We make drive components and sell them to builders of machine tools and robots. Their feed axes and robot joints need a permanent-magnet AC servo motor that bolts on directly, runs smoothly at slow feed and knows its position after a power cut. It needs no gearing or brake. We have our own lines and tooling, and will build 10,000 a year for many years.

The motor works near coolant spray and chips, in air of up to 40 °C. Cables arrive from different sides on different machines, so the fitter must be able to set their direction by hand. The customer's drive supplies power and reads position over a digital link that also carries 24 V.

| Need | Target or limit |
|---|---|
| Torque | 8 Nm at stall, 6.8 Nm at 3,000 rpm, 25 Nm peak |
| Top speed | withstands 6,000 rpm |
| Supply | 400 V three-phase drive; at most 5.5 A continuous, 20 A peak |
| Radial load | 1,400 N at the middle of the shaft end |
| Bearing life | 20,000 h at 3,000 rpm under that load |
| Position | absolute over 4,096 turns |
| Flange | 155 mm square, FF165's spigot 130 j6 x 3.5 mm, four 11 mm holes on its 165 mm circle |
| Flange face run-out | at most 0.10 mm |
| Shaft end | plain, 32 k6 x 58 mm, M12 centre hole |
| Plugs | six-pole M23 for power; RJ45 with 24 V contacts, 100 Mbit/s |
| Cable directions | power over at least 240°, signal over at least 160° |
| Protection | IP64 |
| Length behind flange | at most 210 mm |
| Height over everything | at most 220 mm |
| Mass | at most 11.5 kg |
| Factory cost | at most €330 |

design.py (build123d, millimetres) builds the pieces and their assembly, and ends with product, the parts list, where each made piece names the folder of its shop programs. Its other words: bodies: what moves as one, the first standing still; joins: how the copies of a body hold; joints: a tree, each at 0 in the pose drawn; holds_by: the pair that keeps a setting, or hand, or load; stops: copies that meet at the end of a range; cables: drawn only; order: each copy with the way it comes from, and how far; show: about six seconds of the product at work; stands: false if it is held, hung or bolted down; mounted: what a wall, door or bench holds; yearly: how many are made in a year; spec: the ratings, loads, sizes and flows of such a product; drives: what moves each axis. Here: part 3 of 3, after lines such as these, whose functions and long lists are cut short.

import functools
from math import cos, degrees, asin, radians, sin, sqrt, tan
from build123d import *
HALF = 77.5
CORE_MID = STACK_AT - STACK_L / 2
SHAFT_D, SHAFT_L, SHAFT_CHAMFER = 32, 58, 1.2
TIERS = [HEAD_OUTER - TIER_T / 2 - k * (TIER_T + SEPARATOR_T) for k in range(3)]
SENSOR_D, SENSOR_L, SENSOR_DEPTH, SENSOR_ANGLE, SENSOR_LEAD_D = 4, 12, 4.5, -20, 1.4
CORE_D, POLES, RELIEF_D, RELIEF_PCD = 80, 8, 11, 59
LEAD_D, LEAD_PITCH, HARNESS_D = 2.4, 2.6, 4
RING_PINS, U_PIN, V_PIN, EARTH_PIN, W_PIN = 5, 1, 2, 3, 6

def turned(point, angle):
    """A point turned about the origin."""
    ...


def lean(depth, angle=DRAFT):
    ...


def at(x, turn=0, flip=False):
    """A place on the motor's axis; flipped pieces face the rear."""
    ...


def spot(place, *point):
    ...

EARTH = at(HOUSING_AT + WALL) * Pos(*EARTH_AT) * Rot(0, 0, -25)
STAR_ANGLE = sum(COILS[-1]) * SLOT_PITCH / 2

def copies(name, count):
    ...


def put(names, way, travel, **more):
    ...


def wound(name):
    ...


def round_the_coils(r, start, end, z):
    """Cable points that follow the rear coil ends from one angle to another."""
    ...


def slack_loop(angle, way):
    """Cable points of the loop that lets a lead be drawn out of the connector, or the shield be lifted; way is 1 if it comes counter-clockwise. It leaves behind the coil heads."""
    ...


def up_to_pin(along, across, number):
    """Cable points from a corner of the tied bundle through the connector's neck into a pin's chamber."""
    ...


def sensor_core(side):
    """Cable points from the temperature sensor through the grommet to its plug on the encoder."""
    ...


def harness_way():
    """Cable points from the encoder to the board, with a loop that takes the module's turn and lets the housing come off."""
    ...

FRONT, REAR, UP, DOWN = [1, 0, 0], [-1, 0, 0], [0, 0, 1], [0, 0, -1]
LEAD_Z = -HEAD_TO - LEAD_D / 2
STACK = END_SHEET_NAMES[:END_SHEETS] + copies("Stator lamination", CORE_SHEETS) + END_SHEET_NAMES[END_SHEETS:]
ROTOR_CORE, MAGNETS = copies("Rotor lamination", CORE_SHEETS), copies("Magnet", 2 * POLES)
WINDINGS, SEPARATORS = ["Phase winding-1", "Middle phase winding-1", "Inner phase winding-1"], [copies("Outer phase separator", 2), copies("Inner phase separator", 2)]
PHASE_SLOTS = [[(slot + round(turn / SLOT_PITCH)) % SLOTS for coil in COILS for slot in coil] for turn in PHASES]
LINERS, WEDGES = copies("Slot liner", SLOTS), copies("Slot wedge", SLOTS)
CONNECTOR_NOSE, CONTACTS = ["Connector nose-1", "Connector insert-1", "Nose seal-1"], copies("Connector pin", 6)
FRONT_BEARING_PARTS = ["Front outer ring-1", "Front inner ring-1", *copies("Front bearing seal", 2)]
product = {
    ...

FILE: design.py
    # Rails: inverter (outside), 3 x 400 V, 4.8 A, 18 A peak -> M23 pins 1, 2 and 6 -> three 1.5 mm2 leads -> windings -> star point.
    # U, V and W are the inner, middle and outer winding: in this sequence the shaft turns clockwise, seen on its end (IEC 60034-8).
    # Earth: leading pin -> lug on the rear shield -> spring pin -> stack and front shield. Link's screen -> collar and socket -> board's screw lands -> module's case.
    # Drive's link (outside), 24 V 0.1 A -> RJ45 socket -> interface board, whose two converters make 5 V 0.2 A for the encoder and 3.3 V 0.15 A for itself.
    # KTY84 -> two double-insulated leads -> encoder. Encoder (supply, sine, cosine, clock, data, temperature) -> twelve-core harness -> board.
    # The inverter has the fuses and the stop circuit; there is no brake, fan or stop button.
    "cables": [
        {"d": LEAD_D, "finish": "black rubber", "through": [*round_the_coils(TIERS[0], -32, 15, LEAD_Z), *slack_loop(75, 1), *up_to_pin(1, 1, W_PIN)]},
        {"d": LEAD_D, "finish": "red rubber", "through": [*round_the_coils(TIERS[1], 112, 130, LEAD_Z)[:1], *round_the_coils(61, 135, 150, LEAD_Z)[:1], ["frame", spot(at(CORE_MID), *turned((52, 0), 150), LEAD_Z), [0, *turned((-1, 0), 150)]],
                                                          *slack_loop(78, -1)[1:], *up_to_pin(-1, -1, V_PIN)]},
        {"d": LEAD_D, "finish": "blue rubber", "through": [*round_the_coils(TIERS[2], 208, 170, LEAD_Z)[:1], *round_the_coils(56, 170, 140, LEAD_Z - LEAD_D)[:1], *slack_loop(81, -1), *up_to_pin(1, -1, U_PIN)]},
        {"d": LEAD_D, "finish": "green rubber", "through": [["frame", spot(EARTH, 0, 13, 1.9), [0, sin(radians(25)), cos(radians(25))]], *up_to_pin(-1, 1, EARTH_PIN)]},
        {"d": 1.6, "finish": "white rubber", "through": round_the_coils(TIERS[0], STAR_ANGLE + 15, STAR_ANGLE + 5, LEAD_Z)},
        {"d": 1.6, "finish": "white rubber", "through": [*round_the_coils(TIERS[1], 22, -70, LEAD_Z), *round_the_coils(TIERS[0] - 1, -70, STAR_ANGLE - 355, LEAD_Z)[-1:]]},
        {"d": 1.6, "finish": "white rubber", "through": [*round_the_coils(TIERS[2], 142, 180, LEAD_Z)[:1], *round_the_coils(TIERS[0], 190, STAR_ANGLE - 5, LEAD_Z)]},
        {"d": HARNESS_D, "finish": "grey rubber", "through": harness_way()},
        {"d": SENSOR_LEAD_D, "finish": "white rubber", "through": sensor_core(SENSOR_LEAD_D / 2)},
        {"d": SENSOR_LEAD_D, "finish": "brown rubber", "through": sensor_core(-SENSOR_LEAD_D / 2)},
    ],
    # Each phase is drawn in together with its wedges. The stator is impregnated, and its two seats are ground true to the bore, before the spring pin goes in.
    # Its leads get their contacts and plug on the bench, and are drawn through shield and neck as these go on
    "order": [
        {"group": "stator", "steps": [
            {"put": STACK[:1]}, *[put(name, REAR, 5) for name in STACK[1:]], put(LINERS, REAR, 50),
            *[step for slots, winding, bands in zip(PHASE_SLOTS, WINDINGS, [*SEPARATORS, copies("Coil tape", 2)]) for step in (put([WEDGES[k] for k in slots], REAR, 70), wound(winding), *map(wound, bands))],
            put("Star point-1", REAR, 10), put("Temperature sensor-1", REAR, 15), put("Spring pin-1", REAR, 60)]},
        {"group": "rotor core", "steps": [{"put": ROTOR_CORE[:1]}, *[put(name, REAR, 5) for name in ROTOR_CORE[1:]]]},
        {"group": "rotor", "steps": [
            {"put": ["Shaft-1"]}, put("End plate-1", REAR, 85), put("@rotor core", REAR, 80),
            *[put(name, [0, *turned((1, 0), 360 / POLES * k)], 15) for k, name in enumerate(MAGNETS)], put("End plate-2", REAR, 45),
            wound("Bandage-1"), put("Securing ring-1", FRONT, 100), put("Securing ring-2", REAR, 40),
            *[{"put": [name], "path": [[0, -2, 0], [way * 10, 0, 0]]} for name, way in zip(copies("Balance weight", 2), (1, -1))],
            # the rear bearing is pressed on by its inner ring, with the shaft's drive end on the anvil
            put(["Rear inner ring-1", "Rear outer ring-1"], REAR, 30)]},
        # grease keeps the wave washers in their seat while the shield goes on
        {"group": "rear shield", "steps": [
            {"put": ["Rear shield-1"]}, put("Earth lug-1", FRONT, 40), put("Earth washer-1", FRONT, 40), put("Earth screw-1", FRONT, 45), put("Cable bush-1", UP, 10), *[put(name, FRONT, 35) for name in copies("Wave washer", 2)]]},
        {"group": "nose", "steps": [{"put": CONNECTOR_NOSE}, put(CONTACTS, FRONT, 25)]},
        {"group": "hood", "steps": [{"put": ["Module hood-1"]}, put("Socket collar-1", REAR, 15), put("Collar clip-1", [-lean(1), 0, -1], 30)]},
        {"group": "encoder", "steps": [{"put": ["Encoder body-1", "Encoder shaft-1"]}, put("Torque plate-1", FRONT, 20), put(["Plate screw-3", "Plate screw-4"], FRONT, 20)]},
        {"group": "board", "steps": [{"put": ["Interface board-1"]}, put("Signal socket-1", UP, 10), put("Harness header-1", DOWN, 10), put("Harness plug-1", DOWN, 10), put("Board buffer-1", UP, 20)]},
        {"group": "housing", "steps": [
            {"put": ["Encoder housing-1"]}, put("Gasket-1", FRONT, 10), put("Cable bush-2", UP, 10), put("Foot O-ring-2", UP, 10), put("Module foot-1", UP, 10), put(copies("Module screw", 4), UP, 25),
            put("Tolerance ring-1", UP, 15), put("Neck O-ring-1", UP, 15), put("Module base-1", UP, 20), put("Neck retaining ring-1", UP, 20),
            put("@board", UP, 20), put("Harness sleeve-1", DOWN, 30), put("Board screw-1", UP, 25), put("@hood", UP, 35),
            put("Sealing washer-1", DOWN, 10), put([*copies("Lug screw", 2), "Hood screw-1"], DOWN, 30)]},
        {"group": "cover", "steps": [{"put": ["Cover-1"]}, put("Gasket-2", FRONT, 10)]},
        {"put": ["Front shield-1"]},
        put(FRONT_BEARING_PARTS, FRONT, 35), put("Bore shim-1", FRONT, 20), put("Bore retaining ring-1", FRONT, 20),
        # the rotor is pressed in by the shaft's tail, against a sleeve under the front bearing's inner ring
        put("@rotor", REAR, 100), put("Shaft shim-1", FRONT, 75), put("Shaft retaining ring-1", FRONT, 75),
        put("@stator", REAR, 95), put("@rear shield", REAR, 40), put(copies("Tie screw", 4), REAR, 100), put("Grommet-1", REAR, 15),
        put("Cable tie-1", UP, 10), put("Foot O-ring-1", UP, 10), put(["Connector foot-1", "Connector neck-1"], UP, 10), put(["Connector screw-1", "Connector screw-4"], UP, 35),
        # the neck is swung half a turn to drive the two screws under its barrel
        *[{"put": [f"Connector screw-{k}"], "path": [[0, 0, 11], [0, side * 15, 0], [0, 0, 30]]} for k, side in ((2, 1), (3, -1))],
        put("@nose", UP, 20), put("Connector head-1", UP, 20), put("Head screw-1", UP, 35),
        put("@encoder", REAR, 25), put("Encoder screw-1", REAR, 70), put(["Plate screw-1", "Plate screw-2"], REAR, 50),
        put("@housing", REAR, 100), put(copies("Housing screw", 4), REAR, 45),
        put(["Harness plug-2", "Sensor plug-1"], UP, 10), put("@cover", REAR, 35), put(copies("Cover screw", 4), REAR, 50),
        put(["Rating label-1", "Marker dot-1", "Warning label-2"], UP, 10), put("Warning label-1", [0, -1, 0], 10),
    ],
    "show": [
        {"move": {"connector": 90, "module": 90}, "seconds": 1}, {"move": {"shaft": 90}, "seconds": 0.5}, {"move": {"shaft": 180}, "seconds": 0.5},
        {"move": {"shaft": 1260}, "seconds": 2, "steady": True}, {"move": {"shaft": 0}, "seconds": 1.5}, {"move": {"connector": 0, "module": 0}, "seconds": 1},
    ],
    "mounted": ["Front shield-1"],
    "stands": False,
    "spec": {
        "grams": 10300,
        "size": [245.5, 155, 197],
        "volts": 400,
        "watts": 2140,
        "ip": 64,
        "mates": [["Front shield-1", "PCD 165"], ["Shaft-1", "M12"]],
        "loads": [{"on": "Shaft-1", "newtons": 1400, "way": DOWN, "at": [SHAFT_L / 2, 0, HALF]}, {"joint": "shaft", "newton_metres": 25}],
    },
}
